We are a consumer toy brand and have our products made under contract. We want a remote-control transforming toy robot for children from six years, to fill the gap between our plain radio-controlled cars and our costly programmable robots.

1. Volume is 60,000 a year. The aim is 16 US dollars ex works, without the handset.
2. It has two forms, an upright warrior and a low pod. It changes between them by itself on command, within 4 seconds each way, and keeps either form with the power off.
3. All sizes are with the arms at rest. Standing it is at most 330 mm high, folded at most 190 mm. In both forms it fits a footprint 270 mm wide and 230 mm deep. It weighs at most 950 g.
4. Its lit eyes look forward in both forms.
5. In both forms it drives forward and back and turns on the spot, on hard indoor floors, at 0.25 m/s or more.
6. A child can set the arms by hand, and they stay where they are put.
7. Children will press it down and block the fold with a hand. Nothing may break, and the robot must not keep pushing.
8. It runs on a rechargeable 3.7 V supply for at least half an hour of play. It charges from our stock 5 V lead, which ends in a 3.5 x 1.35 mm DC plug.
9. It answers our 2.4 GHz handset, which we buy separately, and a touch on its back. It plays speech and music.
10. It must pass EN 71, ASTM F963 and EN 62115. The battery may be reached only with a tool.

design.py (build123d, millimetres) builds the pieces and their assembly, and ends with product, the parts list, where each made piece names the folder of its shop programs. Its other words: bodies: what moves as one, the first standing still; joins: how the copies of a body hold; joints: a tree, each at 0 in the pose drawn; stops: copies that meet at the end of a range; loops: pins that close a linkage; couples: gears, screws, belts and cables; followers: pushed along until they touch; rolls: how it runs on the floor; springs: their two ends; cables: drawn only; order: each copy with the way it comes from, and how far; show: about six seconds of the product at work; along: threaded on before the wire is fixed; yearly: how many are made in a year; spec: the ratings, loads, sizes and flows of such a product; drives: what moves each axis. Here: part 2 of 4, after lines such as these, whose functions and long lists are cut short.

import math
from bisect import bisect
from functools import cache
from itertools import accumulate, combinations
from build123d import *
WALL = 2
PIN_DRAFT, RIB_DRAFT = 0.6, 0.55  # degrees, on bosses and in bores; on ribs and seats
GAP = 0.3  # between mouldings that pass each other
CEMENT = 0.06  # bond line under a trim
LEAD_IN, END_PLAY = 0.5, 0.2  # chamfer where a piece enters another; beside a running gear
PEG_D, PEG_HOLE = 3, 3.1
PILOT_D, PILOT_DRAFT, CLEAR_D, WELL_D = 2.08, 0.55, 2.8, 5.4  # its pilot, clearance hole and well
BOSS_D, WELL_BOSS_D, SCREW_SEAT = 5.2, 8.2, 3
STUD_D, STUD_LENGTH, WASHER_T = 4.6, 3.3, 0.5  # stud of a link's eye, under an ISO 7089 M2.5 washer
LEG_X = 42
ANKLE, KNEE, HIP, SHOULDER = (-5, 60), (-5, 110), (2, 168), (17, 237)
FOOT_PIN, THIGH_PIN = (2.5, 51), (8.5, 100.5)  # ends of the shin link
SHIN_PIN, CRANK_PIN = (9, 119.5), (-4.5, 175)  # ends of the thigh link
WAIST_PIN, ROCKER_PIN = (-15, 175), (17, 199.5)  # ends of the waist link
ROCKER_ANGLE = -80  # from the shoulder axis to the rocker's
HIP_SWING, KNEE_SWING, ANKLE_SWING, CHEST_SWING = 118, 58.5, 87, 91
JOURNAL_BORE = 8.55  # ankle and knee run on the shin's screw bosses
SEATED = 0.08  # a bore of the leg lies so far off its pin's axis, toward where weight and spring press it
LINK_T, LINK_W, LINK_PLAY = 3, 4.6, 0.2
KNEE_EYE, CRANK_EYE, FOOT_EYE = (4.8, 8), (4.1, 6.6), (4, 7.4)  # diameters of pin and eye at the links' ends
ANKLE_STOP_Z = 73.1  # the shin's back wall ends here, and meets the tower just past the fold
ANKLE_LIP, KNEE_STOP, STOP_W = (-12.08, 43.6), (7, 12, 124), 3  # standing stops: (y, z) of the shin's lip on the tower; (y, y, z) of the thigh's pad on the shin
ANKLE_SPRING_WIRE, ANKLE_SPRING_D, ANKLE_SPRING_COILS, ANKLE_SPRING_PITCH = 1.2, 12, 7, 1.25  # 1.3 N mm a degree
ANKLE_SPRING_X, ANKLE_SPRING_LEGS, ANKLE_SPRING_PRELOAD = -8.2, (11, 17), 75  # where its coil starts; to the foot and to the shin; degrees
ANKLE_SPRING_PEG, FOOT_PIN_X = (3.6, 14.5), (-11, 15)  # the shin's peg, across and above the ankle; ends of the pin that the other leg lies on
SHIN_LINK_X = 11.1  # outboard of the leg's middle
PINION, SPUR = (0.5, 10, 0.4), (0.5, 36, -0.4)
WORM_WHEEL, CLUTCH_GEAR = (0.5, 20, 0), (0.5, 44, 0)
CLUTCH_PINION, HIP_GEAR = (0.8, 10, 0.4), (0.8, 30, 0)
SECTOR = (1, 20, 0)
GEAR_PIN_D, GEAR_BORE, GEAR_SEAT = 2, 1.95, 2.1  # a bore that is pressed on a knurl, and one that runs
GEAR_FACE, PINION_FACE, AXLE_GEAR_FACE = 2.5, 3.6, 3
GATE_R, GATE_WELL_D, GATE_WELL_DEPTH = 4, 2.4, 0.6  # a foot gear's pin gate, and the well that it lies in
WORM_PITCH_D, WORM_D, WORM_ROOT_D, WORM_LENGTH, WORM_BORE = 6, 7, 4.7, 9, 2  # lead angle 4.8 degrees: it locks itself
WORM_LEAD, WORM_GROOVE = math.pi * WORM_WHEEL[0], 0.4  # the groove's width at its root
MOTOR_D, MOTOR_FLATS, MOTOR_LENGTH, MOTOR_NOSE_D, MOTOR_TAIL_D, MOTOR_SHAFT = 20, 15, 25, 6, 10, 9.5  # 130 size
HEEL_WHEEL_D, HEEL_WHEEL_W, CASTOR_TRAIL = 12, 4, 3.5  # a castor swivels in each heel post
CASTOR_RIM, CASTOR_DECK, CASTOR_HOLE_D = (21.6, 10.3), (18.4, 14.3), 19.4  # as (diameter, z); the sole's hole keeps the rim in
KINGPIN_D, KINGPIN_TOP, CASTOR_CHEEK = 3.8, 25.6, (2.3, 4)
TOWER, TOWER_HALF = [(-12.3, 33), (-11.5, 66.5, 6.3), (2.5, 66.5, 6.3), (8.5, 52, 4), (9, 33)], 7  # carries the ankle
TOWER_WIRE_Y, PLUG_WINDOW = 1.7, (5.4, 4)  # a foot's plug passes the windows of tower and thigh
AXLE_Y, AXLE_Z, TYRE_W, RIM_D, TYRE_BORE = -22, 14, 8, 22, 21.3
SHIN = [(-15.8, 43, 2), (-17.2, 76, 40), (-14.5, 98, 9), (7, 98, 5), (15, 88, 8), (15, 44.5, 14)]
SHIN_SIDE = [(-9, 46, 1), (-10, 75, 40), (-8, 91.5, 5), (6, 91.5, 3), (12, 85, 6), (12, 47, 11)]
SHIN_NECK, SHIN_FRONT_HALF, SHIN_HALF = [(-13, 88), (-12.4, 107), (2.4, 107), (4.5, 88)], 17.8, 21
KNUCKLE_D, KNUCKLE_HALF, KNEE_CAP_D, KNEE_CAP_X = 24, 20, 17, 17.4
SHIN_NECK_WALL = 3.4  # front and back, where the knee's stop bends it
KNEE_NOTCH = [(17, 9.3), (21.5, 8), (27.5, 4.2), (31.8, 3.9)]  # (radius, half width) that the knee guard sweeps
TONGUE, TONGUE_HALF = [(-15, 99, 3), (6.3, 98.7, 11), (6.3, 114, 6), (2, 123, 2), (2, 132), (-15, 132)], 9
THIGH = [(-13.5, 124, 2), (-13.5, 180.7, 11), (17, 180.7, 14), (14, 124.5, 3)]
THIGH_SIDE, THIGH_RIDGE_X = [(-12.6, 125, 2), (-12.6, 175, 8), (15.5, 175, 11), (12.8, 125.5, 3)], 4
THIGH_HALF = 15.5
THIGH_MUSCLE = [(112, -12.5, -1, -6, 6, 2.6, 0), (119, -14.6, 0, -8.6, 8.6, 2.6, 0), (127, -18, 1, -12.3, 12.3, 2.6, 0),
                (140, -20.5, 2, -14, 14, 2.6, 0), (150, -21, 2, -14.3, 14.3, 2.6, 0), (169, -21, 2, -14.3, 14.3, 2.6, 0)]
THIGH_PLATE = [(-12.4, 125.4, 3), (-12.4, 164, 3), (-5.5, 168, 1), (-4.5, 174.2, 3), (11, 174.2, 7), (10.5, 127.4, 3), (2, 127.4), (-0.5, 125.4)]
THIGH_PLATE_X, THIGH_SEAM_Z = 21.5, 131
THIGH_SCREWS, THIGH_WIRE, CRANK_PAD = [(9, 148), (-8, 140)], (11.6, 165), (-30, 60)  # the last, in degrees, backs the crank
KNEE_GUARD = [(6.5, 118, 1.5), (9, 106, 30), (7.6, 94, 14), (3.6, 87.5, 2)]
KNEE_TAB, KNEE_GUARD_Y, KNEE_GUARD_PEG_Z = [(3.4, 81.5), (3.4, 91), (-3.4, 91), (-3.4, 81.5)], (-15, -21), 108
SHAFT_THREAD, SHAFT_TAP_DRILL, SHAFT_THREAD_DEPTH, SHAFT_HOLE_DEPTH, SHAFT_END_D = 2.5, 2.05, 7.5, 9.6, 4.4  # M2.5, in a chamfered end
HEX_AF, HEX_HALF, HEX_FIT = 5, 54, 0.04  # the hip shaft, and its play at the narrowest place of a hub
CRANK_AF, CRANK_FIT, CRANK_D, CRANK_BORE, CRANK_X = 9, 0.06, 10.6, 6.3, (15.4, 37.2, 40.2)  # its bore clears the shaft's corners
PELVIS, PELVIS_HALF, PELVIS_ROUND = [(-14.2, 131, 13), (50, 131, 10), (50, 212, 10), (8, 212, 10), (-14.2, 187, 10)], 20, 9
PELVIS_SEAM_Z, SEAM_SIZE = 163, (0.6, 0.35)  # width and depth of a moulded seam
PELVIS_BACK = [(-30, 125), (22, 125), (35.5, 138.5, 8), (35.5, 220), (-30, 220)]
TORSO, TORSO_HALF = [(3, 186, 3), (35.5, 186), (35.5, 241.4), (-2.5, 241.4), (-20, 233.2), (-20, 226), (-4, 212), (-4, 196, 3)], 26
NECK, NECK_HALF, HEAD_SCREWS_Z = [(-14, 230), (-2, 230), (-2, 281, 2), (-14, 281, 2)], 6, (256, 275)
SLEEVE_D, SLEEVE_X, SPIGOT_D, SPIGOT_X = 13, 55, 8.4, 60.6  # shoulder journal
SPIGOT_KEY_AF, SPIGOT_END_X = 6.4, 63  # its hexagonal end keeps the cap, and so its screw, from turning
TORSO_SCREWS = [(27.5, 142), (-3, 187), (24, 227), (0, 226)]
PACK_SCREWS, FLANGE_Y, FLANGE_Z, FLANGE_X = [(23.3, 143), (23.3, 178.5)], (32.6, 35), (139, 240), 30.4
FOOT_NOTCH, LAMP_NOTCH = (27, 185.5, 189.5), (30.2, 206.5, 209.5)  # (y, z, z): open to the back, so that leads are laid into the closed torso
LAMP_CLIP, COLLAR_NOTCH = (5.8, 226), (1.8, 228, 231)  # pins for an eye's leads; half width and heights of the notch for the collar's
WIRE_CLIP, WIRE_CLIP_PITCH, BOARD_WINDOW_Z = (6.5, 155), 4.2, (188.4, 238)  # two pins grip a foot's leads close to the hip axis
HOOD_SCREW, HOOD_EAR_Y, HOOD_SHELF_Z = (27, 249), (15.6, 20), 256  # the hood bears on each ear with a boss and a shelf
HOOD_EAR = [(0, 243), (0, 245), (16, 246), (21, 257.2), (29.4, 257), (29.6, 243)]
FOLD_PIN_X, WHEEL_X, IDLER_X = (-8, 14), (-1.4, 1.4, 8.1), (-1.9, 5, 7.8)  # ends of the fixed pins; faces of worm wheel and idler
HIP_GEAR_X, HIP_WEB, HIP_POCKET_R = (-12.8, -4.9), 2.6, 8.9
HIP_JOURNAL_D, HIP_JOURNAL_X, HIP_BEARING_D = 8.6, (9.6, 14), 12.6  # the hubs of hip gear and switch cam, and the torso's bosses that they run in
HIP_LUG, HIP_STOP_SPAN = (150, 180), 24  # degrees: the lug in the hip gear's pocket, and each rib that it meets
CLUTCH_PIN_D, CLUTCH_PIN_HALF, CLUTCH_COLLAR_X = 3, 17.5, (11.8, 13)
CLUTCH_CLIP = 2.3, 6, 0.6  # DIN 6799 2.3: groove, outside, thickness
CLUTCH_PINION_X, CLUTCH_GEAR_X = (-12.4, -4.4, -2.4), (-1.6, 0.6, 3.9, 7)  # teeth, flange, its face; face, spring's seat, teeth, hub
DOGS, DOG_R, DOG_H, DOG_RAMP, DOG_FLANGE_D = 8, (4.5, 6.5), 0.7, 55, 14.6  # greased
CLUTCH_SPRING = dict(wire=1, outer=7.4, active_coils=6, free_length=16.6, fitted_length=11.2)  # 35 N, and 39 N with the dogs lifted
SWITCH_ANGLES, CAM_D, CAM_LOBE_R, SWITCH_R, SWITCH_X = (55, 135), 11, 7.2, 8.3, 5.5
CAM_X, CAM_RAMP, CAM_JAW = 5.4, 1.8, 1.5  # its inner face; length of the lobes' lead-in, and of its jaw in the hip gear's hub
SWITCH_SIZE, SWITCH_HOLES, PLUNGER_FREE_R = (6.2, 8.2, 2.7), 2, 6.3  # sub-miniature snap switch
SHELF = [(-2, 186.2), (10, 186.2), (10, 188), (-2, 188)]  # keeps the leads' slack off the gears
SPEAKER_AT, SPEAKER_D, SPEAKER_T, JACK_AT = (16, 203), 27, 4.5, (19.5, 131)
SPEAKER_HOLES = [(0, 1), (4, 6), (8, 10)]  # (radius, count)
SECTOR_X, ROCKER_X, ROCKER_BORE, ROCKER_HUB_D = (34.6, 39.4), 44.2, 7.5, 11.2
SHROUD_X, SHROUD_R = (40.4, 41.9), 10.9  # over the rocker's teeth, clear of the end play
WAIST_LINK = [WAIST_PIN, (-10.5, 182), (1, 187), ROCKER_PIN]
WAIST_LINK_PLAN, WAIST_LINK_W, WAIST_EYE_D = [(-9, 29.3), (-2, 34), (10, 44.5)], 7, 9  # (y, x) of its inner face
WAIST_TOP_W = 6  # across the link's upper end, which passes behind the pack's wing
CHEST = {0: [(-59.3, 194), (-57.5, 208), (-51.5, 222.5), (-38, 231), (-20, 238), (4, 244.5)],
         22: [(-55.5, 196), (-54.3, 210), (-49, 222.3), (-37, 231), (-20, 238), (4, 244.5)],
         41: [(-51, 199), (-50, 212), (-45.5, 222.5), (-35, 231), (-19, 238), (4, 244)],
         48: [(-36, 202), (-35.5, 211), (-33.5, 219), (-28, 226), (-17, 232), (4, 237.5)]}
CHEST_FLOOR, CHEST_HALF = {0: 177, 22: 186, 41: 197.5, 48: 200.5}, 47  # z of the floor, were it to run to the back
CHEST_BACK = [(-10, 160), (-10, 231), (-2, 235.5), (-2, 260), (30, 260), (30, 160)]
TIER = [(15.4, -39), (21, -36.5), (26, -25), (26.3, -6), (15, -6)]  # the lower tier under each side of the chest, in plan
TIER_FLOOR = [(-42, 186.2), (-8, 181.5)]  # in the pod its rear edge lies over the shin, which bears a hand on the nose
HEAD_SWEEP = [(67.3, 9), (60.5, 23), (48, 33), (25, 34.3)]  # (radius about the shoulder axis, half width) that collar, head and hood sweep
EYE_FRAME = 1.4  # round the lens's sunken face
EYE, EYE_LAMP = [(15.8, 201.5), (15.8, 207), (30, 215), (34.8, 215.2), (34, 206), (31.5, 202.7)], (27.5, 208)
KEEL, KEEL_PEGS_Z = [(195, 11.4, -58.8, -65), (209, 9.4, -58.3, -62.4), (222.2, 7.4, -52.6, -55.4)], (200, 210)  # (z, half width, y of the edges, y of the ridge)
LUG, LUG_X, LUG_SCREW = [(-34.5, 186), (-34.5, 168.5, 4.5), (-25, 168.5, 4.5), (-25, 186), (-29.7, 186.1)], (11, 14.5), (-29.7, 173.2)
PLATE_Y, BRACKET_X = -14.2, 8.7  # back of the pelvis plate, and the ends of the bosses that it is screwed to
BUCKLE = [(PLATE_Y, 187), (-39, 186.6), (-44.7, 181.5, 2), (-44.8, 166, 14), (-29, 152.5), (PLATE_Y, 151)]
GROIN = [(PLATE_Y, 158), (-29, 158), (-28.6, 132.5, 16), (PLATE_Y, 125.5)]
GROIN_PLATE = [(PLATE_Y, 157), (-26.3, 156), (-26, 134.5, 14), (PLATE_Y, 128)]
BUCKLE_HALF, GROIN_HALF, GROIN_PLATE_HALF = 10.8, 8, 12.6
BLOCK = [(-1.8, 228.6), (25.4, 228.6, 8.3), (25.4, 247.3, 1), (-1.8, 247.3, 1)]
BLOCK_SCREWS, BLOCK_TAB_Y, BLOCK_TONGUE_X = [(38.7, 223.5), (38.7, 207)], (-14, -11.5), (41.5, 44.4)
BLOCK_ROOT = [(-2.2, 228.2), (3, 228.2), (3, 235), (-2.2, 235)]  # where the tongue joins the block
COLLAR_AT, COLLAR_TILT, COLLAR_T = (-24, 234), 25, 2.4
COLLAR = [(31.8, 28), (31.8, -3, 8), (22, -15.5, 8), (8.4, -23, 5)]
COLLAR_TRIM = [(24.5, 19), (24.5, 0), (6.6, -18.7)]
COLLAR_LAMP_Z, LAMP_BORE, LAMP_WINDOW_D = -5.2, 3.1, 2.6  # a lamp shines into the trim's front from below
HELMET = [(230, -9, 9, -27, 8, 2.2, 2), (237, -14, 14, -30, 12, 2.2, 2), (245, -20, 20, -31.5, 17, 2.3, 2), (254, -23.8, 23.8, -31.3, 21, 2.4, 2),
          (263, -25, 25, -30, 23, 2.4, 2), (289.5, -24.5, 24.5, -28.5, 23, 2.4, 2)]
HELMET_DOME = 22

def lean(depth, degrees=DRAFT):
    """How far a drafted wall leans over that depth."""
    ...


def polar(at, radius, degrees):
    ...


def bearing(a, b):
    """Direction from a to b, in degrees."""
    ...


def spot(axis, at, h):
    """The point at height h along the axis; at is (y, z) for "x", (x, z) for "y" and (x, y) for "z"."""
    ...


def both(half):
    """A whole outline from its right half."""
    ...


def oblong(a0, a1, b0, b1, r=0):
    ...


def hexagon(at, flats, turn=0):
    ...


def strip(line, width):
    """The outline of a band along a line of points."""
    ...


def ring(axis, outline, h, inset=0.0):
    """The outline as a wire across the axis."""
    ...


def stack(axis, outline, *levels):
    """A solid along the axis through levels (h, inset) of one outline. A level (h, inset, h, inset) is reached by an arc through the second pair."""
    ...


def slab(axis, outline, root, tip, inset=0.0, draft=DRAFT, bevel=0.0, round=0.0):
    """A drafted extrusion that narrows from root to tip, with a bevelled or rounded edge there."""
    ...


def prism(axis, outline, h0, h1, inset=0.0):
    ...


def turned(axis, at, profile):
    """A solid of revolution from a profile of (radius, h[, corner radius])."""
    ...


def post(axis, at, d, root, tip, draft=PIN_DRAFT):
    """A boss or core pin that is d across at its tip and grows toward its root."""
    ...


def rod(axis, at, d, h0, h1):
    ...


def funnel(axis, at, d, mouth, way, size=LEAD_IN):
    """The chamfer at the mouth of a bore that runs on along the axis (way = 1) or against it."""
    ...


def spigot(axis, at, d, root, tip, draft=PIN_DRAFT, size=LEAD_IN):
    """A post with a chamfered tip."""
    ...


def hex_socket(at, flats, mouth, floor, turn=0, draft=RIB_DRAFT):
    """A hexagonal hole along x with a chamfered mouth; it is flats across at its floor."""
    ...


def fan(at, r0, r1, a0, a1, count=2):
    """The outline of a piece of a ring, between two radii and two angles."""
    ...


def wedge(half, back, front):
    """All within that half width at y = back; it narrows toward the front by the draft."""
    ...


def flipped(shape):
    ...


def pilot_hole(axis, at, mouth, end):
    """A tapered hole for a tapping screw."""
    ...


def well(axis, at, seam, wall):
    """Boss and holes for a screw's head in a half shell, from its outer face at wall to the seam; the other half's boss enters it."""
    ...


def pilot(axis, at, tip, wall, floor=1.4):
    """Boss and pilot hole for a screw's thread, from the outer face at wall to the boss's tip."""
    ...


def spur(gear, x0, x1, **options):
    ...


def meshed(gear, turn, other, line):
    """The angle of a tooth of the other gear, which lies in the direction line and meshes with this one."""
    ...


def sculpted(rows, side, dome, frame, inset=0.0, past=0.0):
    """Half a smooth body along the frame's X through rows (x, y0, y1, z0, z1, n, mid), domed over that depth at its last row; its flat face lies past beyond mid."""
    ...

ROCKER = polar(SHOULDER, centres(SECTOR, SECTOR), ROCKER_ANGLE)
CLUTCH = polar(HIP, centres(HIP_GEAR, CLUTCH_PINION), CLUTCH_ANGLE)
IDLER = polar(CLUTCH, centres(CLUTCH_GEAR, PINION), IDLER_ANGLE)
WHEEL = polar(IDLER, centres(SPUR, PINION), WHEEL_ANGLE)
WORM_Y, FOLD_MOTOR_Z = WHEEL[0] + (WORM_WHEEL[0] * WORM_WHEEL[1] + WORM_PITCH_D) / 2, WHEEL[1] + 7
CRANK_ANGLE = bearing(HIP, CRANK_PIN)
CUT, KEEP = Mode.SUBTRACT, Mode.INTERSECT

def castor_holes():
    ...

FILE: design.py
@cache
def make_castor_fork(cored=True):  # swivels on the domed tip of its kingpin
    (rim_d, rim_z), (deck_d, deck_z), (inner, outer), axle_z = CASTOR_RIM, CASTOR_DECK, CASTOR_CHEEK, HEEL_WHEEL_D / 2
    rim, deck, pin, roof = rim_d / 2, deck_d / 2, KINGPIN_D / 2, deck_z - 1.6
    cheek = [(-2, deck_z - 1), (CASTOR_TRAIL - 2.4, axle_z - 2.4, 2), (CASTOR_TRAIL + 2.4, axle_z - 2.4, 2), (CASTOR_TRAIL + 3.4, deck_z - 1)]
    with BuildPart() as fork:
        add(turned("z", (0, 0), [(0, roof), (deck - 1, roof), (rim - 1.8, rim_z), (rim, rim_z), (rim - 0.1, rim_z + 1), (deck, deck_z), (0, deck_z)]))
        add(turned("z", (0, 0), [(0, deck_z), (pin + lean(KINGPIN_TOP - deck_z, PIN_DRAFT), deck_z), (pin, KINGPIN_TOP, 1.3), (0, KINGPIN_TOP)]))
        add([prism("x", cheek, -10, 10) & slab("z", oblong(s * inner, s * outer, -10, 10), deck_z, 0, -lean(deck_z - axle_z, PIN_DRAFT), PIN_DRAFT) for s in (1, -1)])
        if cored:
            add(castor_holes()["+X"], mode=CUT)
    return fork.part


@cache
def make_tyre():  # stretched over the rim
    with BuildPart() as tyre:
        add(turned("x", (0, 0), [(TYRE_BORE / 2, -TYRE_W / 2), (AXLE_Z, -TYRE_W / 2, 1.2), (AXLE_Z, TYRE_W / 2, 1.2), (TYRE_BORE / 2, TYRE_W / 2)]))
    return tyre.part


def gear_cluster(*steps, bore=GEAR_SEAT):
    """Gears side by side on one hub, each given as (gear, x0, x1)."""
    with BuildPart() as cluster:
        add([spur(*step) for step in steps])
        add([rod("x", (0, 0), bore, -20, 20), funnel("x", (0, 0), bore, steps[0][1], 1, GAP)], mode=CUT)
    return cluster.part


def gate_well(face, way):
    """Keeps the gate's stub under a gear's running face."""
    return post("x", (0, GATE_R), GATE_WELL_D, face, face + way * GATE_WELL_DEPTH, 3)


@cache
def make_motor_pinion():
    return gear_cluster((PINION, 0, PINION_FACE), bore=GEAR_BORE)


@cache
def make_idler_gear():  # runs free on its pin
    with BuildPart() as gear:
        add(gear_cluster((SPUR, 0, GEAR_FACE), (PINION, GEAR_FACE, GEAR_FACE + PINION_FACE)))
        add(gate_well(0, 1), mode=CUT)
    return gear.part


@cache
def make_axle_gear():
    with BuildPart() as gear:
        add(gear_cluster((SPUR, 0, AXLE_GEAR_FACE), bore=GEAR_BORE))
        add(gate_well(AXLE_GEAR_FACE, -1), mode=CUT)
    return gear.part


# ---------------------------------------------------------------- leg; s is 1 for the outer half and -1 for the inner
def shin_body(s, inset=0.0):
    front = slab("x", SHIN, 0, s * (SHIN_FRONT_HALF - 0.25 * inset), inset)
    side = Solid.make_loft([ring("x", SHIN, s * (SHIN_FRONT_HALF - 0.25 * inset), inset + lean(SHIN_FRONT_HALF - 0.25 * inset)),
                            ring("x", SHIN_SIDE, s * (SHIN_HALF - inset), 0.4 * inset)], ruled=True)
    r, x = KNUCKLE_D / 2 - inset, KNUCKLE_HALF - inset - 2.6 * bool(inset)
    neck = slab("x", SHIN_NECK, 0, s * (KNEE_CAP_X - 0.6 - inset), SHIN_NECK_WALL * bool(inset))
    return [front, side, neck, turned("x", KNEE, [(0, 0), (r + lean(x), 0), (r, s * (14 - inset), 7 - inset),
                                                  (r - 0.3 * (x - 14 + inset), s * x, 1.2), (0, s * x)])]


def knee_stop(way):
    """The pad on the shin's ear (way = -1), and that under the thigh (1), which meet when the knee is straight."""
    (y0, y1, z), edge, slot = KNEE_STOP, KNEE_NOTCH[0][1], LINK_T / 2 + GAP
    if way < 0:
        return prism("x", oblong(y0, y1, z - 2, z - 0.01), -edge, -edge - STOP_W)
    return slab("x", oblong(y0, y1, z + 0.01, z + 1.5), -slot, -edge - STOP_W, -lean(edge - slot, PIN_DRAFT), PIN_DRAFT)


def shin_half(s):
    sweep = [(r, s * x) for r, x in KNEE_NOTCH]
    with BuildPart() as shin:
        add(shin_body(s))
        add(shin_body(s, WALL), mode=CUT)
        add(turned("x", KNEE, [(0, 0), (sweep[-1][0] + 0.2, 0), *sweep[::-1], (0, sweep[0][1])]), mode=CUT)
        add(slab("x", [(-13, 35), (-13, 60), (3, 75.5), (12, ANKLE_STOP_Z), (25, ANKLE_STOP_Z), (25, 35)], 0, s * (TOWER_HALF + GAP)), mode=CUT)
        add(post("x", KNEE, KNEE_CAP_D + 0.3, s * 25, s * KNEE_CAP_X), mode=CUT)
        add(slab("x", oblong(ANKLE_LIP[0] - 2, ANKLE_LIP[0], ANKLE_LIP[1], ANKLE_LIP[1] + 1.5), s * (TOWER_HALF + 1), 0, -lean(1, PIN_DRAFT), PIN_DRAFT))
        for at, wall in ((ANKLE, SHIN_HALF), (KNEE, KNEE_CAP_X)):  # the screws' bosses are the journals
            if s > 0:
                boss, holes = well("x", at, 0, wall)
                add(boss)
            else:
                add([post("x", at, WELL_BOSS_D, 1 - wall, 0), rod("x", at, BOSS_D, 0, 1)])
                holes = [post("x", at, WELL_D, -wall - 3, -9), pilot_hole("x", at, 1, -7.5)]
            add(holes, mode=CUT)
        if s > 0:  # way and guide of the shin link
            add(slab("x", oblong(3.5, 20, 81.5, 106), 0, SHIN_LINK_X + LINK_T / 2 + GAP), mode=CUT)
            add(slab("x", oblong(2, 11.5, 78, 79.6), SHIN_HALF - 1, SHIN_LINK_X + LINK_T / 2 + GAP))
        else:  # ear and stud for the thigh link
            root, neck = -KNEE_NOTCH[0][1], polar(KNEE, KNUCKLE_D / 2 - 1.6, bearing(KNEE, SHIN_PIN))
            ear = strip([neck, polar(SHIN_PIN, 4.4, bearing(KNEE, SHIN_PIN))], 8.8)
            add(slab("x", [(*p, 4.2 * (k in (1, 2))) for k, p in enumerate(ear)], root, root - 5.6, draft=PIN_DRAFT))
            add([post("x", SHIN_PIN, 8.3, root, -LINK_T / 2 - 0.2), spigot("x", SHIN_PIN, KNEE_EYE[0], -2, LINK_T / 2, 0, GAP), knee_stop(-1)])
            add(post("x", SHIN_PIN, 3.2, root - 6, -5), mode=CUT)
            d, high = ANKLE_SPRING_PEG  # for the ankle spring's leg
            at = ANKLE[0] - (ANKLE_SPRING_D + ANKLE_SPRING_WIRE + d) / 2 - 0.04, ANKLE[1] + high
            peg = slab("x", oblong(at[0] - d, at[0] + d / 2, at[1] - d / 2, at[1] + d / 2, 1.2), -SHIN_HALF, -14.5, -lean(3.5, PIN_DRAFT), PIN_DRAFT)
            add([peg & room for room in shin_body(s, WALL / 2)[:2]])
    return shin.part


@cache
def make_left_shin_outer():
    return shin_half(1)


@cache
def make_left_shin_inner():
    return shin_half(-1)


def ankle_spring_path():
    """From the tip on the foot's pin, round the coil, to the tip on the shin's peg."""
    r, wire, (foot_leg, shin_leg) = ANKLE_SPRING_D / 2, ANKLE_SPRING_WIRE, ANKLE_SPRING_LEGS
    start = bearing(ANKLE, FOOT_PIN) - math.degrees(math.acos((r + (FOOT_EYE[0] + wire) / 2) / math.dist(ANKLE, FOOT_PIN)))
    turns = ANKLE_SPRING_COILS + (start + 180) / 360
    axis = Plane(spot("x", ANKLE, ANKLE_SPRING_X), x_dir=spot("x", polar((0, 0), 1, start), 0), z_dir=(-1, 0, 0))
    coil = axis * Edge.make_helix(ANKLE_SPRING_PITCH, ANKLE_SPRING_PITCH * turns, r)
    into, out_of = (Vector(0, way.Y, way.Z).normalized() for way in (coil % 0, coil % 1))
    return Edge.make_line(coil @ 0 - into * foot_leg, coil @ 0), coil, Edge.make_line(coil @ 1, coil @ 1 + out_of * shin_leg), turns


@cache
def make_left_ankle_spring():  # holds the shin upright on its stop, and through the shin link the knee on its own
    foot_leg, coil, shin_leg, _ = ankle_spring_path()
    with BuildPart() as spring:
        with BuildSketch(Plane(foot_leg @ 0, z_dir=foot_leg % 0)):
            Circle(ANKLE_SPRING_WIRE / 2)
        sweep(path=Wire([foot_leg, coil, shin_leg]))
    return spring.part


@cache
def make_knee_cap():
    with BuildPart() as knee_cap:
        add(turned("z", (0, 0), [(0, 1.6), (KNEE_CAP_D / 2, 1.2), (KNEE_CAP_D / 2, 0), (WELL_D / 2 + 0.08, 0),
                                 (WELL_D / 2 + 0.03, -2.8), (1.4, -2.8), (1.4, 0), (0, 0)]))
    return knee_cap.part


def thigh_body(s, inset=0.0):
    muscle = sculpted(THIGH_MUSCLE, -s, 13, Plane((0, 0, 0), x_dir=(0, 0, 1), z_dir=(-1, 0, 0)), inset, bool(inset))
    tongue = slab("x", TONGUE, 0, s * (TONGUE_HALF - inset), inset)
    if s < 0:
        return [slab("x", THIGH, 0, inset - THIGH_HALF, inset, bevel=1.5 - 0.6 * inset), tongue, muscle]
    ridge = THIGH_RIDGE_X - 0.25 * inset
    flank = Solid.make_loft([ring("x", THIGH, ridge, inset + lean(ridge)), ring("x", THIGH_SIDE, THIGH_HALF - inset, 0.7 * inset)], ruled=True)
    return [slab("x", THIGH, 0, ridge, inset), flank, tongue, muscle,
            slab("x", THIGH_PLATE, THIGH_HALF - 4, THIGH_PLATE_X - inset, inset, bevel=2.4 - 0.8 * inset)]


def thigh_half(s):
    with BuildPart() as thigh:
        add(thigh_body(s))
        rail = slab("x", strip([polar(HIP, 9.5, a) for a in (165, 195, 225)], 1.6), THIGH_PLATE_X,
                    LINK_T / 2 + GAP, draft=RIB_DRAFT)  # over the crank pin
        (y, z), half = THIGH_SCREWS[0], (BOSS_D if s > 0 else WELL_BOSS_D) / 2 + 0.1
        rear_boss = slab("x", [(y - half, z - half, half - 0.3), (y + 9, z - half), (y + 9, z + half), (y - half, z + half, half - 0.3)],
                         s * 22, 0, -lean(22, PIN_DRAFT), PIN_DRAFT)
        add([room.cut(rail, rear_boss) for room in thigh_body(s, WALL)], mode=CUT)
        add([post("x", KNEE, KNUCKLE_D + 0.6, s * 30, s * TONGUE_HALF), rod("x", polar(KNEE, SEATED, -90), JOURNAL_BORE, 0, s * 12)], mode=CUT)
        add([slab("x", oblong(1, 13, 109.5, 131), 0, s * (LINK_T / 2 + GAP)), prism("x", oblong(-4, -0.5, 96, 103), 0, s * 2.2)],
            mode=CUT)  # thigh link and leads
        for at, wall in zip(THIGH_SCREWS, (THIGH_HALF, THIGH_PLATE_X)):
            boss, holes = pilot("x", at, -1, wall) if s > 0 else well("x", at, 0, -THIGH_HALF)
            add(boss)
            add(holes, mode=CUT)
        if s > 0:
            add(prism("x", oblong(-20, 20, THIGH_SEAM_Z - 0.35, THIGH_SEAM_Z + 0.35), THIGH_PLATE_X - 0.5, 30), mode=CUT)
            # hub on the hip shaft, ear and stud for the shin link
            add([post("x", HIP, 8.6, THIGH_PLATE_X - 1.9, 3),
                 slab("x", fan(HIP, 3.4, 5.6, *CRANK_PAD, 3), THIGH_PLATE_X - 1.9, CRANK_X[2] + END_PLAY - LEG_X, draft=RIB_DRAFT)])
            end = HEX_HALF - LEG_X
            add([hex_socket(HIP, HEX_AF + HEX_FIT, 3, end), rod("x", HIP, CLEAR_D, end, end + WALL), post("x", HIP, WELL_D, 25, end + WALL)], mode=CUT)
            band = lambda r0, r1, wide: strip([polar(KNEE, r, bearing(KNEE, THIGH_PIN)) for r in (r0, r1)], wide)
            reach, eye = math.dist(KNEE, THIGH_PIN), SHIN_LINK_X - LINK_T / 2 - 0.1
            ear = [(*p, 3.9 * (k in (1, 2))) for k, p in enumerate(band(10.2, reach + 4.1, 8.2))]
            add(slab("x", ear, 0, TONGUE_HALF, draft=PIN_DRAFT) - slab("x", band(12, 24, 12), 0, LINK_T / 2 + GAP))
            add([post("x", THIGH_PIN, 6.8, TONGUE_HALF, eye), spigot("x", THIGH_PIN, KNEE_EYE[0], eye, eye + LINK_T, 0, GAP)])
            add(post("x", polar(KNEE, reach - 0.4, bearing(KNEE, THIGH_PIN)), 4, 0, TONGUE_HALF - 2.6), mode=CUT)
        else:
            wall, eye = -THIGH_HALF + WALL, WAIST_LINK_PLAN[0][1] - LEG_X
            add(slab("x", [(-24, 167.5), (-9, 169), (3, 177), (3, 190), (-24, 190)], 0, wall + 0.3), mode=CUT)  # pocket for the waist link
            add([prism("x", strip([WAIST_PIN, polar(WAIST_PIN, 8, -22)], 8.4), -THIGH_HALF, wall + 0.3), rod("x", WAIST_PIN, 8.4, -THIGH_HALF, wall + 0.3)])
            add([rod("x", WAIST_PIN, STUD_D, wall, eye + STUD_LENGTH), knee_stop(1)])
            (y, z), (long, wide) = THIGH_WIRE, PLUG_WINDOW
            add([pilot_hole("x", WAIST_PIN, eye + STUD_LENGTH, -THIGH_HALF), rod("x", HIP, CRANK_D + 0.2, -20, wall + 1),
                 prism("x", oblong(y - wide / 2, y + wide / 2, z - long / 2, z + long / 2, 1), -20, wall + 1)], mode=CUT)
        add(rod("y", (0, KNEE_GUARD_PEG_Z), PEG_HOLE, -17, -11), mode=CUT)
    return thigh.part


@cache
def make_left_thigh_outer():
    return thigh_half(1)


@cache
def make_left_thigh_inner():
    return thigh_half(-1)


@cache
def make_knee_guard():
    back, front = KNEE_GUARD_Y
    with BuildPart() as guard:
        add([stack("y", both(KNEE_GUARD), (back, 0), (back - 2, 0.1), (front, 2.2)), prism("y", KNEE_TAB, back, back - 2.6)])
        add(stack("y", both(KNEE_GUARD), (back, 1.6), (front + 1.8, 3)), mode=CUT)
        add(post("y", (0, KNEE_GUARD_PEG_Z), PEG_D - 0.05, front + 1, back + 2.2))
    return guard.part


def flat_link(a, b, bow, eyes, hub=LINK_T, short=0):
    """A link from a to b in the plane x = 0, bowed to one side; the eye at a may be longer than the link is thick. Each bore lies short of its pin's axis."""
    way = bearing(a, b)
    line = [a, *(polar(polar(a, math.dist(a, b) * share, way), offset, way + 90) for share, offset in bow), b]
    with BuildPart() as link:
        add([prism("x", strip(line, LINK_W), -LINK_T / 2, LINK_T / 2), rod("x", b, eyes[1][1], -LINK_T / 2, LINK_T / 2)])
        add([post("x", a, eyes[0][1], 0, s * hub / 2, PIN_DRAFT * (hub > LINK_T)) for s in (1, -1)])
        for at, (pin, _), length in zip((polar(a, short, way), polar(b, -short, way)), eyes, (hub, LINK_T)):
            add([rod("x", at, pin + LINK_PLAY, -hub, hub), *(funnel("x", at, pin + LINK_PLAY, s * length / 2, -s, GAP) for s in (1, -1))], mode=CUT)
    return link.part


@cache
def make_shin_link():  # from the foot to the thigh: it bends the knee as the ankle turns, and is taut when the robot stands
    return flat_link(FOOT_PIN, THIGH_PIN, [(0.3, -1), (0.78, -2.2)], (FOOT_EYE, KNEE_EYE), 7.2, SEATED)


@cache
def make_thigh_link():  # from the shin to the torso's crank: it turns the hip as the knee bends
    return flat_link(SHIN_PIN, CRANK_PIN, [(0.45, 0.5), (0.86, 2.8)], (KNEE_EYE, CRANK_EYE))

@cache
def make_hip_crank():  # slides into the torso's hexagon, and is shut in by the thigh, which turns on it
    inner, arm, outer = CRANK_X
    pin = (math.dist(HIP, CRANK_PIN), 0)
    web = [(1, -5.3), (pin[0] + 0.6, -3), (pin[0] + 0.6, 3), (1, 5.3)]
    with BuildPart() as crank:
        add([slab("x", hexagon((0, 0), CRANK_AF), TORSO_HALF, inner, draft=PIN_DRAFT, bevel=GAP), post("x", (0, 0), CRANK_D - 0.1, arm, TORSO_HALF)])
        add([rod("x", (0, 0), CRANK_D + 0.6, arm, outer), prism("x", web, arm, outer), rod("x", pin, 6.4, arm, outer)])
        add(spigot("x", pin, CRANK_EYE[0] - 0.03, outer, LEG_X + LINK_T / 2, size=GAP))
        add([post("x", (0, 0), CRANK_BORE, outer, inner, RIB_DRAFT), funnel("x", (0, 0), CRANK_BORE, inner, 1, GAP)], mode=CUT)
    return crank.part


@cache
def make_hip_shaft():
    thread, drill, point = SHAFT_THREAD / 2, SHAFT_TAP_DRILL / 2, SHAFT_END_D / 2
    hole = [(0, 0), (thread, 0), (thread, SHAFT_THREAD_DEPTH), (drill, SHAFT_THREAD_DEPTH), (drill, SHAFT_HOLE_DEPTH - 0.6), (0, SHAFT_HOLE_DEPTH)]
    chamfer = [(point, 0), (point + 1, 1), (point + 1, 0)]
    with BuildPart() as shaft:
        with BuildSketch(Plane.YZ):
            RegularPolygon(HEX_AF / 2, 6, major_radius=False)
        extrude(amount=HEX_HALF, both=True)
        add([turned("x", (0, 0), [(r, s * (HEX_HALF - depth)) for r, depth in cut]) for s in (1, -1) for cut in (hole, chamfer)], mode=CUT)
    return shaft.part


def waist_band(inset, shift):
    """The waist link's cranked plan, as a solid through all heights."""
    line = [(-30, WAIST_LINK_PLAN[0][1]), *WAIST_LINK_PLAN, (30, WAIST_LINK_PLAN[-1][1])]
    outer = [(x + width - shift, y) for (y, x), width in zip(line, [WAIST_LINK_W] * 3 + [WAIST_TOP_W] * 2)]
    return prism("z", [*((x - 5 * bool(inset), y) for y, x in line), *outer[::-1]], 150, 220)


@cache
def make_left_waist_link():
    low, high = WAIST_LINK_PLAN[0][1], WAIST_LINK_PLAN[-1][1]
    eyes = [(WAIST_PIN, low), (ROCKER_PIN, high)]
    with BuildPart() as link:
        add(slab("x", strip(WAIST_LINK, WAIST_LINK_W), low, high + WAIST_LINK_W, draft=PIN_DRAFT) & waist_band(0, 0))
        add(slab("x", strip(WAIST_LINK, WAIST_LINK_W), low, high + WAIST_LINK_W, 1.9, PIN_DRAFT) & waist_band(1, 2.6), mode=CUT)
        add([post("x", at, WAIST_EYE_D, x, x + width) for (at, x), width in zip(eyes, (WAIST_LINK_W, WAIST_TOP_W))])
        add([hole for at, x in eyes for hole in (rod("x", at, STUD_D + 0.25, x, x + 4), funnel("x", at, STUD_D + 0.25, x, 1, 0.7),
                                                     post("x", at, 6.4, x + 12, x + STUD_LENGTH - 0.3))], mode=CUT)
    return link.part


@cache
def make_left_rocker():
    """Turned by the waist link; its teeth keep the chest level, under a shroud that keeps fingers out."""
    inner, outer = SECTOR_X[0], SHROUD_X[0]
    arm, span = strip([ROCKER, ROCKER_PIN], 8), [ROCKER, *(polar(ROCKER, 20, ROCKER_ANGLE + 180 + a) for a in (36, -20, -70, -126))]
    with BuildPart() as rocker:
        add(spur(SECTOR, inner, outer, at=ROCKER, turn=meshed(SECTOR, ROCKER_ANGLE, SECTOR, ROCKER_ANGLE)))
        add(rod("x", ROCKER, 2 * SHROUD_R - 0.2, inner, outer), mode=KEEP)
        add(rod("x", ROCKER, 2 * SHROUD_R, *SHROUD_X))
        add(prism("x", span, inner, ROCKER_X), mode=KEEP)
        add([slab("x", arm, inner, ROCKER_X), post("x", ROCKER, ROCKER_HUB_D, inner, ROCKER_X), post("x", ROCKER_PIN, 8, inner, ROCKER_X)])
        add(slab("x", strip([polar(ROCKER, 5.9, bearing(ROCKER, ROCKER_PIN)), polar(ROCKER_PIN, 3.4, bearing(ROCKER_PIN, ROCKER))], 4.2),
                 inner, ROCKER_X - WALL), mode=CUT)
        add(rod("x", ROCKER_PIN, STUD_D, ROCKER_X, WAIST_LINK_PLAN[-1][1] + STUD_LENGTH))
        add([post("x", ROCKER, ROCKER_BORE, inner, ROCKER_X), pilot_hole("x", ROCKER_PIN, WAIST_LINK_PLAN[-1][1] + STUD_LENGTH, inner)], mode=CUT)
    return rocker.part


# ---------------------------------------------------------------- torso and fold drive; s is 1 for the left half and -1 for the right
def torso_body(s, inset=0.0):
    pelvis = slab("x", PELVIS, 0, s * (PELVIS_HALF - inset), inset, round=PELVIS_ROUND - inset) & slab("x", PELVIS_BACK, 0, s * TORSO_HALF, inset)
    yoke = post("x", SHOULDER, SLEEVE_D + 1 - 2 * inset, 0, s * (TORSO_HALF - inset))
    return [pelvis, slab("x", TORSO, 0, s * (TORSO_HALF - inset), inset), slab("x", NECK, 0, s * (NECK_HALF - inset), inset), yoke]


def screw_slot(s, at, ys):
    """A slot through a plate that lies across y, open toward the side s, for a screw at (x, z)."""
    x, z = at
    slot = [(x, z - CLEAR_D / 2), (x + s * 10, z - CLEAR_D / 2 - 0.2), (x + s * 10, z + CLEAR_D / 2 + 0.2), (x, z + CLEAR_D / 2)]
    return [prism("y", slot, ys[0] - 0.2, ys[1] + 0.2), rod("y", at, CLEAR_D, ys[0] - 0.2, ys[1] + 0.2)]


def switch_pegs(angle):
    return [polar(polar(HIP, SWITCH_R + 4, angle), side * SWITCH_HOLES, angle + 90) for side in (1, -1)]


def hip_bearing(s):
    """The boss in which a hub on the hip shaft runs, with the two stop ribs of the right half, and its holes."""
    wall, (mouth, end) = s * (PELVIS_HALF - 1), HIP_JOURNAL_X
    boss = [post("x", HIP, HIP_BEARING_D, wall, s * (mouth + END_PLAY))]
    if s < 0:
        spans = (HIP_LUG[1], HIP_LUG[1] + HIP_STOP_SPAN), (HIP_LUG[0] - HIP_SWING - HIP_STOP_SPAN, HIP_LUG[0] - HIP_SWING)
        boss += [slab("x", fan(HIP, 5.5, HIP_POCKET_R - GAP, *span, 1), wall, -mouth - END_PLAY, -lean(wall - HIP_GEAR_X[0], RIB_DRAFT) + 0.01, RIB_DRAFT)
                 for span in spans]
    holes = [post("x", HIP, HIP_JOURNAL_D + 0.2, s * mouth, s * (end + END_PLAY), RIB_DRAFT), funnel("x", HIP, HIP_JOURNAL_D + 0.3, s * (mouth + END_PLAY), s),
             rod("x", HIP, CRANK_BORE + 0.4, s * end, s * CRANK_X[0]),
             hex_socket(HIP, CRANK_AF + CRANK_FIT - 2 * lean(TORSO_HALF - CRANK_X[0], PIN_DRAFT), s * TORSO_HALF, s * CRANK_X[0], CRANK_ANGLE, PIN_DRAFT)]
    return boss, holes


def torso_fittings(s):
    """Bosses, bearings and the motor's cradle inside a half, and the holes in them."""
    side = s * TORSO_HALF
    front, tail, flat = FOLD_MOTOR_Z - 0.05, FOLD_MOTOR_Z + MOTOR_LENGTH + 0.05, WORM_Y - MOTOR_FLATS / 2 - 0.05
    # Each shaft's place, bore, boss's face and bore's floor. The gear pins are pressed to the floor of the right half.
    shafts = [(CLUTCH, CLUTCH_PIN_D + 0.12, s * (CLUTCH_COLLAR_X[1] + END_PLAY), s * (CLUTCH_PIN_HALF + GAP)),
              *((at, GEAR_SEAT, faces[-1] + END_PLAY, FOLD_PIN_X[1] + GAP) if s > 0 else (at, GEAR_BORE, faces[0] - END_PLAY, FOLD_PIN_X[0])
                for at, faces in ((IDLER, IDLER_X), (WHEEL, WHEEL_X)))]
    fittings = [post("x", at, d + 3, side, face) for at, d, face, _ in shafts]
    fittings += [slab("x", oblong(WORM_Y - 5.5, 36, front - 1.8, front), side, 0, draft=RIB_DRAFT),
                 slab("x", oblong(flat - 1.2, 36, tail, tail + 2), side, 0, draft=RIB_DRAFT),
                 slab("x", oblong(flat - 1.8, flat, front + 8, tail + 1), side, s * 2, draft=RIB_DRAFT),
                 slab("x", SHELF, side, 0, draft=RIB_DRAFT)]
    holes = [hole for at, d, face, floor in shafts for hole in (rod("x", at, d, face, floor), funnel("x", at, d, face, s, 0.7))]
    holes += [rod("z", (0, WORM_Y), MOTOR_NOSE_D + 0.1, front - 3, front + 1), rod("z", (0, WORM_Y), MOTOR_TAIL_D + 0.1, tail - 1, tail + 3),
              slab("x", oblong(WORM_Y - 1.3, WORM_Y + 1.3, tail - 1, tail + 3), 0, s * 8.8)]
    for at in TORSO_SCREWS:
        boss, bores = well("x", at, 0, side) if s > 0 else pilot("x", at, 1, side, 14)
        fittings, holes = [*fittings, boss], holes + bores
    if s > 0:
        fittings += [post("x", at, 3, side, SWITCH_X + SWITCH_SIZE[2]) for angle in SWITCH_ANGLES for at in switch_pegs(angle)]
    return fittings, holes


def torso_half(s):
    (fittings, holes), (bearing_boss, bearing_holes) = torso_fittings(s), hip_bearing(s)
    wall, ear = s * (TORSO_HALF - 1), (s * HOOD_SCREW[0], HOOD_SCREW[1])
    with BuildPart() as torso:
        add([*torso_body(s), slab("x", oblong(*FLANGE_Y, *FLANGE_Z), s * (PELVIS_HALF - 1), s * FLANGE_X, draft=RIB_DRAFT)])
        add([room.cut(*fittings) for room in torso_body(s, WALL)], mode=CUT)
        seam = oblong(-20, -3, PELVIS_SEAM_Z - SEAM_SIZE[0] / 2, PELVIS_SEAM_Z + SEAM_SIZE[0] / 2)
        add(slab("x", seam, s * (PELVIS_HALF + 1), s * GROIN_HALF, -lean(13, RIB_DRAFT), RIB_DRAFT) - torso_body(s, SEAM_SIZE[1])[0], mode=CUT)
        add(slab("x", oblong(30, 40, *BOARD_WINDOW_Z), 0, s * (TORSO_HALF - WALL - 0.3)), mode=CUT)  # open toward the board
        add([post("x", HIP, 15, s * (PELVIS_HALF - 1), s * TORSO_HALF), *bearing_boss])
        add([post("x", SHOULDER, SLEEVE_D - 0.47, wall, s * SLEEVE_X, RIB_DRAFT), post("x", SHOULDER, SPIGOT_D, s * SLEEVE_X, s * SPIGOT_X),
             prism("x", hexagon(SHOULDER, SPIGOT_KEY_AF), s * SPIGOT_X, s * SPIGOT_END_X)])
        add([post("x", ROCKER, 10.6, wall, s * (SECTOR_X[0] - 0.2)), spigot("x", ROCKER, ROCKER_BORE - 0.25, s * 34, s * (ROCKER_X + 0.2))])
        braces = [ROCKER, polar(SHOULDER, 5, ROCKER_ANGLE)], [polar(ROCKER, k * 9, 0) for k in (-1, 1)]  # of the rocker's post
        add([slab("x", strip(line, WALL), wall, s * (SECTOR_X[0] - 1.5), draft=RIB_DRAFT) for line in braces])
        add(prism("y", [(s * x, z) for x, z in HOOD_EAR], 10, 30)
            & slab("x", oblong(HOOD_EAR_Y[0] - 0.25, HOOD_EAR_Y[1] + 0.25, 230, 262), 0, s * 32, draft=RIB_DRAFT))
        add([post("x", polar(WIRE_CLIP, k * WIRE_CLIP_PITCH / 2, 90), 2.3, s * (PELVIS_HALF - 1), s * (PELVIS_HALF + 3)) for k in (1, -1)])
        add([post("x", polar(LAMP_CLIP, k * WIRE_CLIP_PITCH / 2, 0), 2.3, wall, s * (TORSO_HALF + 2.5)) for k in (1, -1)])
        add(prism("x", oblong(-22, -16, *COLLAR_NOTCH[1:]), 0, s * COLLAR_NOTCH[0]), mode=CUT)
        root, (tip, high) = PELVIS[0][0] + 1, LUG_SCREW  # bracket of the pelvis plate
        add([post("x", LUG_SCREW, BOSS_D + 0.4, 0, s * BRACKET_X), slab("x", oblong(tip, root, high - 1, high + 1), 0, s * (BRACKET_X - 1), draft=RIB_DRAFT),
             prism("x", [(tip, high - 2), (root, high - 8), (root, high + 4), (tip, high + 2)], 0, s * 1.5)])
        add(pilot_hole("x", LUG_SCREW, s * BRACKET_X, s * 1.4), mode=CUT)
        if s < 0:
            add([rod("x", at, BOSS_D, 0, 1) for at in TORSO_SCREWS])
        add(bearing_holes, mode=CUT)
        add([post("x", SHOULDER, 7.6, s * 23, s * (SLEEVE_X - 2.5)), pilot_hole("x", SHOULDER, s * SPIGOT_END_X, s * (SLEEVE_X - 0.5))], mode=CUT)
        add([post("x", ROCKER, 5, s * 23, s * 32), pilot_hole("x", ROCKER, s * (ROCKER_X + 0.2), s * 33.4), *holes], mode=CUT)
        add([cut for x, z in PACK_SCREWS for cut in screw_slot(s, (s * x, z), FLANGE_Y)], mode=CUT)
        add([*screw_slot(s, ear, HOOD_EAR_Y), *(rod("y", (0, z), 6.2, -15, -1) for z in HEAD_SCREWS_Z),
             rod("z", (0, JACK_AT[0]), 6.1, JACK_AT[1] - 1, JACK_AT[1] + 3)], mode=CUT)
        add([slab("x", oblong(y, 40, z0, z1), s * (FLANGE_X + 1), s * (PELVIS_HALF + 0.3), -lean(10)) for y, z0, z1 in (FOOT_NOTCH, LAMP_NOTCH)], mode=CUT)
        if s > 0:  # limit switches and speaker
            add([rod("x", at, 1.5, SWITCH_X + SWITCH_SIZE[2], SWITCH_X + 0.1) for angle in SWITCH_ANGLES for at in switch_pegs(angle)])
            add(rod("x", SPEAKER_AT, SPEAKER_D, wall, TORSO_HALF - WALL - 0.8) - rod("x", SPEAKER_AT, SPEAKER_D - 3, 0, 40) - rod("x", ROCKER, 7, 0, 40))
            add([rod("x", polar(SPEAKER_AT, r, a), 2, 22, 27) for r, count in SPEAKER_HOLES for a in range(0, 360, 360 // count)], mode=CUT)
    return torso.part


@cache
def make_left_torso_half():
    return torso_half(1)


@cache
def make_right_torso_half():
    return torso_half(-1)


@cache
def make_worm():  # right-handed, one start
    flare = (WORM_D / 2 + 0.1 - WORM_ROOT_D / 2) * math.tan(math.radians(20))
    groove = ring("y", [(WORM_ROOT_D / 2, -WORM_GROOVE / 2), (WORM_D / 2 + 0.1, -WORM_GROOVE / 2 - flare),
                        (WORM_D / 2 + 0.1, WORM_GROOVE / 2 + flare), (WORM_ROOT_D / 2, WORM_GROOVE / 2)], 0)
    turn = Solid.sweep(Face(groove), Edge.make_helix(WORM_LEAD, WORM_LEAD, WORM_PITCH_D / 2), is_frenet=True)
    with BuildPart() as worm:
        add(rod("z", (0, 0), WORM_D, -WORM_LENGTH / 2, WORM_LENGTH / 2).rotate(Axis.Z, 90))
        for k in range(-4, 4):
            add(turn.translate((0, 0, k * WORM_LEAD)), mode=CUT)
        add(rod("z", (0, 0), WORM_BORE, -WORM_LENGTH, WORM_LENGTH), mode=CUT)
    return worm.part


@cache
def make_worm_wheel():  # runs free on its pin
    return gear_cluster((WORM_WHEEL, *WHEEL_X[:2]), (PINION, *WHEEL_X[1:]))


def dog_teeth(x, way, turn):
    """Ramped dogs that stand on the face x of a clutch half; they seat on their flanks, without play."""
    half_gap = (CLUTCH_GEAR_X[0] - CLUTCH_PINION_X[2]) / 2
    dog = lambda angle: [polar((0, 0), r, angle + side * 90 / DOGS) for side in (-1, 1) for r in DOG_R[::-side]]
    return [slab("x", dog(turn + 360 * k / DOGS), x, x + way * DOG_H, 0.01 - lean(half_gap, DOG_RAMP), DOG_RAMP) for k in range(DOGS)]


@cache
def make_clutch_pinion():  # slides onto the pin, and rests on the clip
    end, flange, face = CLUTCH_PINION_X
    with BuildPart() as pinion:
        add([spur(CLUTCH_PINION, end, flange), post("x", (0, 0), DOG_FLANGE_D, face, flange, 3), *dog_teeth(face, 1, 0)])
        add([*(post("x", (0, 0), CLUTCH_PIN_D + 0.03, x, (end + face) / 2, RIB_DRAFT) for x in (end, face)),
             funnel("x", (0, 0), CLUTCH_PIN_D + 0.1, face, -1, GAP)], mode=CUT)
    return pinion.part


@cache
def make_clutch_gear():  # runs free on the pin, and lifts against the spring
    face, seat, back, hub = CLUTCH_GEAR_X
    with BuildPart() as gear:
        add([spur(CLUTCH_GEAR, face, back), *dog_teeth(face, -1, 180 / DOGS)])
        add(post("x", (0, 0), 17, back, seat, 3), mode=CUT)
        add(post("x", (0, 0), CLUTCH_PIN_D + 2.1, seat, hub))
        add([rod("x", (0, 0), CLUTCH_PIN_D + 0.12, -20, 20), funnel("x", (0, 0), CLUTCH_PIN_D + 0.12, face, 1, GAP)], mode=CUT)
    return gear.part


def clutch_pin_profile():
    r, end, collar, (seat, back) = CLUTCH_PIN_D / 2, CLUTCH_PIN_HALF, CLUTCH_SPRING["outer"] / 2, CLUTCH_COLLAR_X
    return [(0, -end), (r - LEAD_IN, -end), (r, LEAD_IN - end), (r, seat - 0.2), (r + 0.2, seat), (collar, seat), (collar, back),
            (r + 0.2, back), (r, back + 0.2), (r, end - LEAD_IN), (r - LEAD_IN, end), (0, end)]


def clutch_groove():
    """From and to, along the pin."""
    return CLUTCH_PINION_X[0] - CLUTCH_CLIP[2], CLUTCH_PINION_X[0] + 0.05


@cache
def make_clutch_pin():  # its collar and its groove set the spring's length
    with BuildPart() as pin:
        add(turned("z", (0, 0), clutch_pin_profile()))
        add(turned("z", (0, 0), oblong(CLUTCH_CLIP[0] / 2, CLUTCH_PIN_D, *clutch_groove())), mode=CUT)
    return pin.part


@cache
def make_clutch_spring():
    with BuildPart() as spring:
        with BuildSketch():
            Circle(CLUTCH_SPRING["outer"] / 2)
            Circle(CLUTCH_SPRING["outer"] / 2 - CLUTCH_SPRING["wire"], mode=CUT)
        extrude(amount=CLUTCH_SPRING["fitted_length"])
    return spring.part


@cache
def make_fold_idler():  # runs free on its pin
    return gear_cluster((PINION, *IDLER_X[:2]), (SPUR, *IDLER_X[1:]))


def cam_jaw(play):
    """The half of a hub's end by which the cam keys into the hip gear, one way round only."""
    return prism("x", oblong(-6, 6, -play, 6), CAM_X, CAM_X - CAM_JAW - play)


@cache
def make_hip_gear():  # its right hub is a journal; the lug in its pocket ends the hip's range
    (back, face), (mouth, end) = HIP_GEAR_X, HIP_JOURNAL_X
    floor, waist = face - HIP_WEB, -mouth
    with BuildPart() as gear:
        add([spur(HIP_GEAR, back, face), post("x", (0, 0), HIP_JOURNAL_D - 0.2, face, CAM_X)])
        lug = slab("x", fan((0, 0), HIP_BEARING_D / 2 + 0.5, HIP_POCKET_R + 1, *HIP_LUG, 1), floor + 1, back, 0.01 - lean(floor + 1 - back, RIB_DRAFT), RIB_DRAFT)
        add(post("x", (0, 0), 2 * HIP_POCKET_R, back, floor) - lug, mode=CUT)
        add(spigot("x", (0, 0), HIP_JOURNAL_D, floor, -end, RIB_DRAFT))
        add([cam_jaw(0.05), *(hex_socket((0, 0), HEX_AF + HEX_FIT, x, waist) for x in (-end, CAM_X))], mode=CUT)
    return gear.part


@cache
def make_switch_cam():  # one lobe tells the end of the rise, the other that of the fold; its hub is the hip shaft's left journal
    face, end = HIP_JOURNAL_X
    lobe = [(5, -40), (CAM_LOBE_R + 0.3, 0), (5, 40)]
    ramp = [(0, CAM_X), (CAM_LOBE_R, CAM_X), (CAM_LOBE_R, face - CAM_RAMP), (PLUNGER_FREE_R - GAP, face), (0, face)]  # lifts a plunger as the torso is closed
    with BuildPart() as cam:
        add([prism("x", [polar((0, 0), r, angle + a) for r, a in lobe], CAM_X, face) for angle in (SWITCH_ANGLES[0], SWITCH_ANGLES[1] + HIP_SWING)])
        add(post("x", (0, 0), CAM_D, CAM_X, face))
        add(turned("x", (0, 0), ramp), mode=KEEP)
        add([spigot("x", (0, 0), HIP_JOURNAL_D, face, end, RIB_DRAFT), rod("x", (0, 0), HIP_JOURNAL_D - 0.2, CAM_X, 0) & cam_jaw(0)])
        add(hex_socket((0, 0), HEX_AF + HEX_FIT, CAM_X - CAM_JAW, end), mode=CUT)
    return cam.part


# ---------------------------------------------------------------- chest
def chest_section(x, inset):
    line = [Vector(y, z) for y, z in CHEST[x]]
    ways = [(b - a).normalized() for a, b in zip([line[0], *line], [*line[1:], line[-1]])]
    line = [p + Vector(u.Y, -u.X) * inset for p, u in zip(line, ways)]
    line[0] += ways[0] * inset
    line[-1] += ways[-1] * 2 * abs(inset)
    points = [spot("x", tuple(p), x - 0.8 * inset * (x > 40)) for p in line]
    floor = Vector(points[0].X, points[-1].Y, CHEST_FLOOR[x] + inset)
    return Wire([Edge.make_spline(points, parameters=[0, 1, 2, 3, 4.2, 5.7]), Edge.make_line(points[-1], floor), Edge.make_line(floor, points[0])])


@cache
def chest_front(inset=0.0):
    """The left half of the chest as far as its ridge."""
    return Solid.make_loft([chest_section(x, inset) for x in list(CHEST)[:3]])


@cache
def chest_body(inset=0.0):
    flank = Solid.make_loft([chest_section(x, inset) for x in list(CHEST)[2:]], ruled=True) & wedge(CHEST_HALF - inset, 0, -70)
    half = chest_front(inset) + flank
    return half + flipped(half)


def head_sweep():
    return turned("x", SHOULDER, [(0, -HEAD_SWEEP[-1][1]), *((r, -x) for r, x in HEAD_SWEEP[::-1]), *HEAD_SWEEP, (0, HEAD_SWEEP[-1][1])])


def chest_tier(s, inset=0.0):
    (y0, z0), (y1, z1) = TIER_FLOOR
    plan = prism("z", [(s * x, y) for x, y in TIER], 170, 200, inset)
    return plan & prism("x", [(y0, z0 + inset), (y1, z1 + inset), (y1, 200), (y0, 200)], -40, 40)


@cache
def make_chest():
    sides, tab = (1, -1), BLOCK_TAB_Y[0]
    screws = [(s * x, z) for x, z in BLOCK_SCREWS for s in sides]
    with BuildPart() as chest:
        add([chest_body(), *(chest_tier(s) for s in sides)])
        bosses = [post("y", at, BOSS_D, -60, tab) for at in screws]  # each with a rib to the side wall
        bosses += [slab("y", oblong(x, 1.3 * x, z - 1.1, z + 1.1), -60, tab - 1, draft=RIB_DRAFT) for x, z in screws]
        add([chest_body(WALL).cut(*bosses), *(chest_tier(s, WALL) for s in sides)], mode=CUT)
        add([head_sweep(), prism("x", CHEST_BACK, -60, 60)], mode=CUT)
        add([slab("y", [(s * x, z) for x, z in EYE], -44, -62, -lean(9)) for s in sides], mode=CUT)
        add([*(rod("y", (0, z), PEG_HOLE, -70, -50) for z in KEEL_PEGS_Z), *(pilot_hole("y", at, tab, -31) for at in screws)], mode=CUT)
    return chest.part


@cache
def make_left_lens():
    with BuildPart() as lens:
        add(slab("y", EYE, -44, -62, CEMENT - lean(9)))
        add(chest_front(0.6), mode=KEEP)
        add(slab("y", EYE, -62, -44, EYE_FRAME - lean(9, 3), 3) - chest_front(1.1), mode=CUT)
        add(chest_front(2.6) - post("y", EYE_LAMP, 5.4, -60, -44.5), mode=CUT)  # socket of the lamp
        add([rod("y", EYE_LAMP, LAMP_BORE, -40, -50.5), rod("y", EYE_LAMP, 9, -40, -45)], mode=CUT)
    return lens.part


def keel_body(inset=0.0):
    ends = (inset, 0, -inset)
    return Solid.make_loft([ring("z", both([(half + 0.4, -44 + 2 * inset), (half, edge), (0, ridge)]), z + shift, inset)
                            for (z, half, edge, ridge), shift in zip(KEEL, ends)])


@cache
def make_keel():
    pegs = [post("y", (0, z), PEG_D - 0.1, -70, y) for z, y in zip(KEEL_PEGS_Z, (-55.8, -54))]
    with BuildPart() as keel:
        add(keel_body() & slab("y", oblong(-20, 20, KEEL[0][0] + 0.1, KEEL[-1][0] - 0.1), -48, -70))
        add([room.cut(*pegs) for room in (keel_body(1.8), chest_body(-CEMENT))], mode=CUT)
    return keel.part


def lug_holes():
    """The screw's hole and well in each lug, with the square shank of the side core that forms them."""
    (y, z), (inner, outer) = LUG_SCREW, LUG_X
    core = lambda s: [rod("x", LUG_SCREW, CLEAR_D, s * (BRACKET_X - 0.5), s * outer), post("x", LUG_SCREW, WELL_D, s * (outer + 0.3), s * (inner + 1.8)),
                      slab("x", oblong(y - 4, y + 4, z - 4, z + 4), s * 80, s * (outer + 0.3), draft=PIN_DRAFT)]
    return {"+X": core(1), "-X": core(-1)}


@cache
def make_pelvis_plate(cored=True):
    """The chest rests on it when the robot stands."""
    layers = [(BUCKLE, BUCKLE_HALF + 0.25), (GROIN, GROIN_HALF), (GROIN_PLATE, GROIN_PLATE_HALF)]
    with BuildPart() as plate:
        add([prism("x", outline, -20, 20) & wedge(half, -15, -50) for outline, half in layers])
        relief = [(BUCKLE_HALF - 0.1, LUG_SCREW[0]), (BUCKLE_HALF - 0.3, PLATE_Y), (LUG_X[1], PLATE_Y), (LUG_X[1], LUG_SCREW[0])]
        add([prism("z", [(s * x, y) for x, y in relief], LUG[1][1], 200) for s in (1, -1)], mode=CUT)  # draft behind the lugs
        add([prism("x", LUG, s * (BUCKLE_HALF - 1), s * 20) & wedge(LUG_X[1], -20, -50) for s in (1, -1)])
        for outline, half in layers:
            opened = [(y + 2 * WALL * (y > -16), z, *r) for y, z, *r in outline]
            add(prism("x", opened, -20, 20, WALL) & wedge(half - WALL, -15, -50), mode=CUT)
        add(prism("x", oblong(-32, -10, 180, 190), -20, 20) & wedge(BUCKLE_HALF + 0.25 - WALL, -15, -50), mode=CUT)  # open under the chest
        add(chest_body(-GAP), mode=CUT)
        if cored:
            add(sum(lug_holes().values(), []), mode=CUT)
    return plate.part


@cache
def make_left_shoulder_block():
    """Carries the chest on the torso's sleeve; its teeth mesh with the rocker's."""
    (inner, outer), (tongue, tongue_face), ((_, high), (_, low)) = SECTOR_X, BLOCK_TONGUE_X, BLOCK_SCREWS
    with BuildPart() as block:
        add(spur(SECTOR, inner, outer, at=SHOULDER, turn=ROCKER_ANGLE))
        add(prism("x", [SHOULDER, *(polar(SHOULDER, 20, ROCKER_ANGLE + a) for a in (-27, 20, 70, 117))], inner, outer), mode=KEEP)
        add(slab("x", BLOCK, inner, CHEST_HALF, bevel=1))
        front = BLOCK_TAB_Y[0]  # of the tongue into the chest
        add([prism("x", [(front, low - 4), (-9, low - 4), *BLOCK_ROOT[1:], (front, high + 6)], tongue, tongue_face), prism("x", BLOCK_ROOT, inner, tongue)])
        add([slab("x", oblong(*BLOCK_TAB_Y, z - 4, z + 4), tongue, inner + 1, draft=RIB_DRAFT) for z in (high, low)])
        add(slab("x", BLOCK, inner, CHEST_HALF - WALL, WALL) - post("x", SHOULDER, 16.6, CHEST_HALF, inner), mode=CUT)
        add([post("x", SHOULDER, SLEEVE_D + 0.05, inner, CHEST_HALF, RIB_DRAFT), *(cut for at in BLOCK_SCREWS for cut in screw_slot(-1, at, BLOCK_TAB_Y))], mode=CUT)
    return block.part


def collar_band():
    return strip([*COLLAR_TRIM, *((-x, y) for x, y in COLLAR_TRIM[::-1])], 3)


@cache
def make_collar():
    with BuildPart() as collar:
        add(slab("z", both(COLLAR), -COLLAR_T, 0, draft=0, bevel=0.8))
        add([prism("z", collar_band(), -0.8, 1, -CEMENT), prism("z", oblong(-NECK_HALF - 0.2, NECK_HALF + 0.2, 9.6, 24.5), -3, 1)], mode=CUT)
        at = 0, COLLAR_TRIM[-1][1]  # socket and window of the lamp
        add(post("z", at, 5.6, -COLLAR_T, COLLAR_LAMP_Z))
        add([post("z", at, LAMP_BORE, COLLAR_LAMP_Z, -1.6), rod("z", at, LAMP_WINDOW_D, -2, 0)], mode=CUT)
    return collar.part


@cache
def make_collar_trim():
    with BuildPart() as trim:
        add(slab("z", collar_band(), -0.8, 1, draft=0, bevel=0.8))
    return trim.part


# ---------------------------------------------------------------- head; s is -1 for the face and 1 for the back
@cache
def skull(s, inset=0.0):
    return sculpted(HELMET, s, HELMET_DOME, Plane((0, 0, 0), x_dir=(0, 0, 1), z_dir=(0, 1, 0)), inset, 0.5 * (inset > 0))
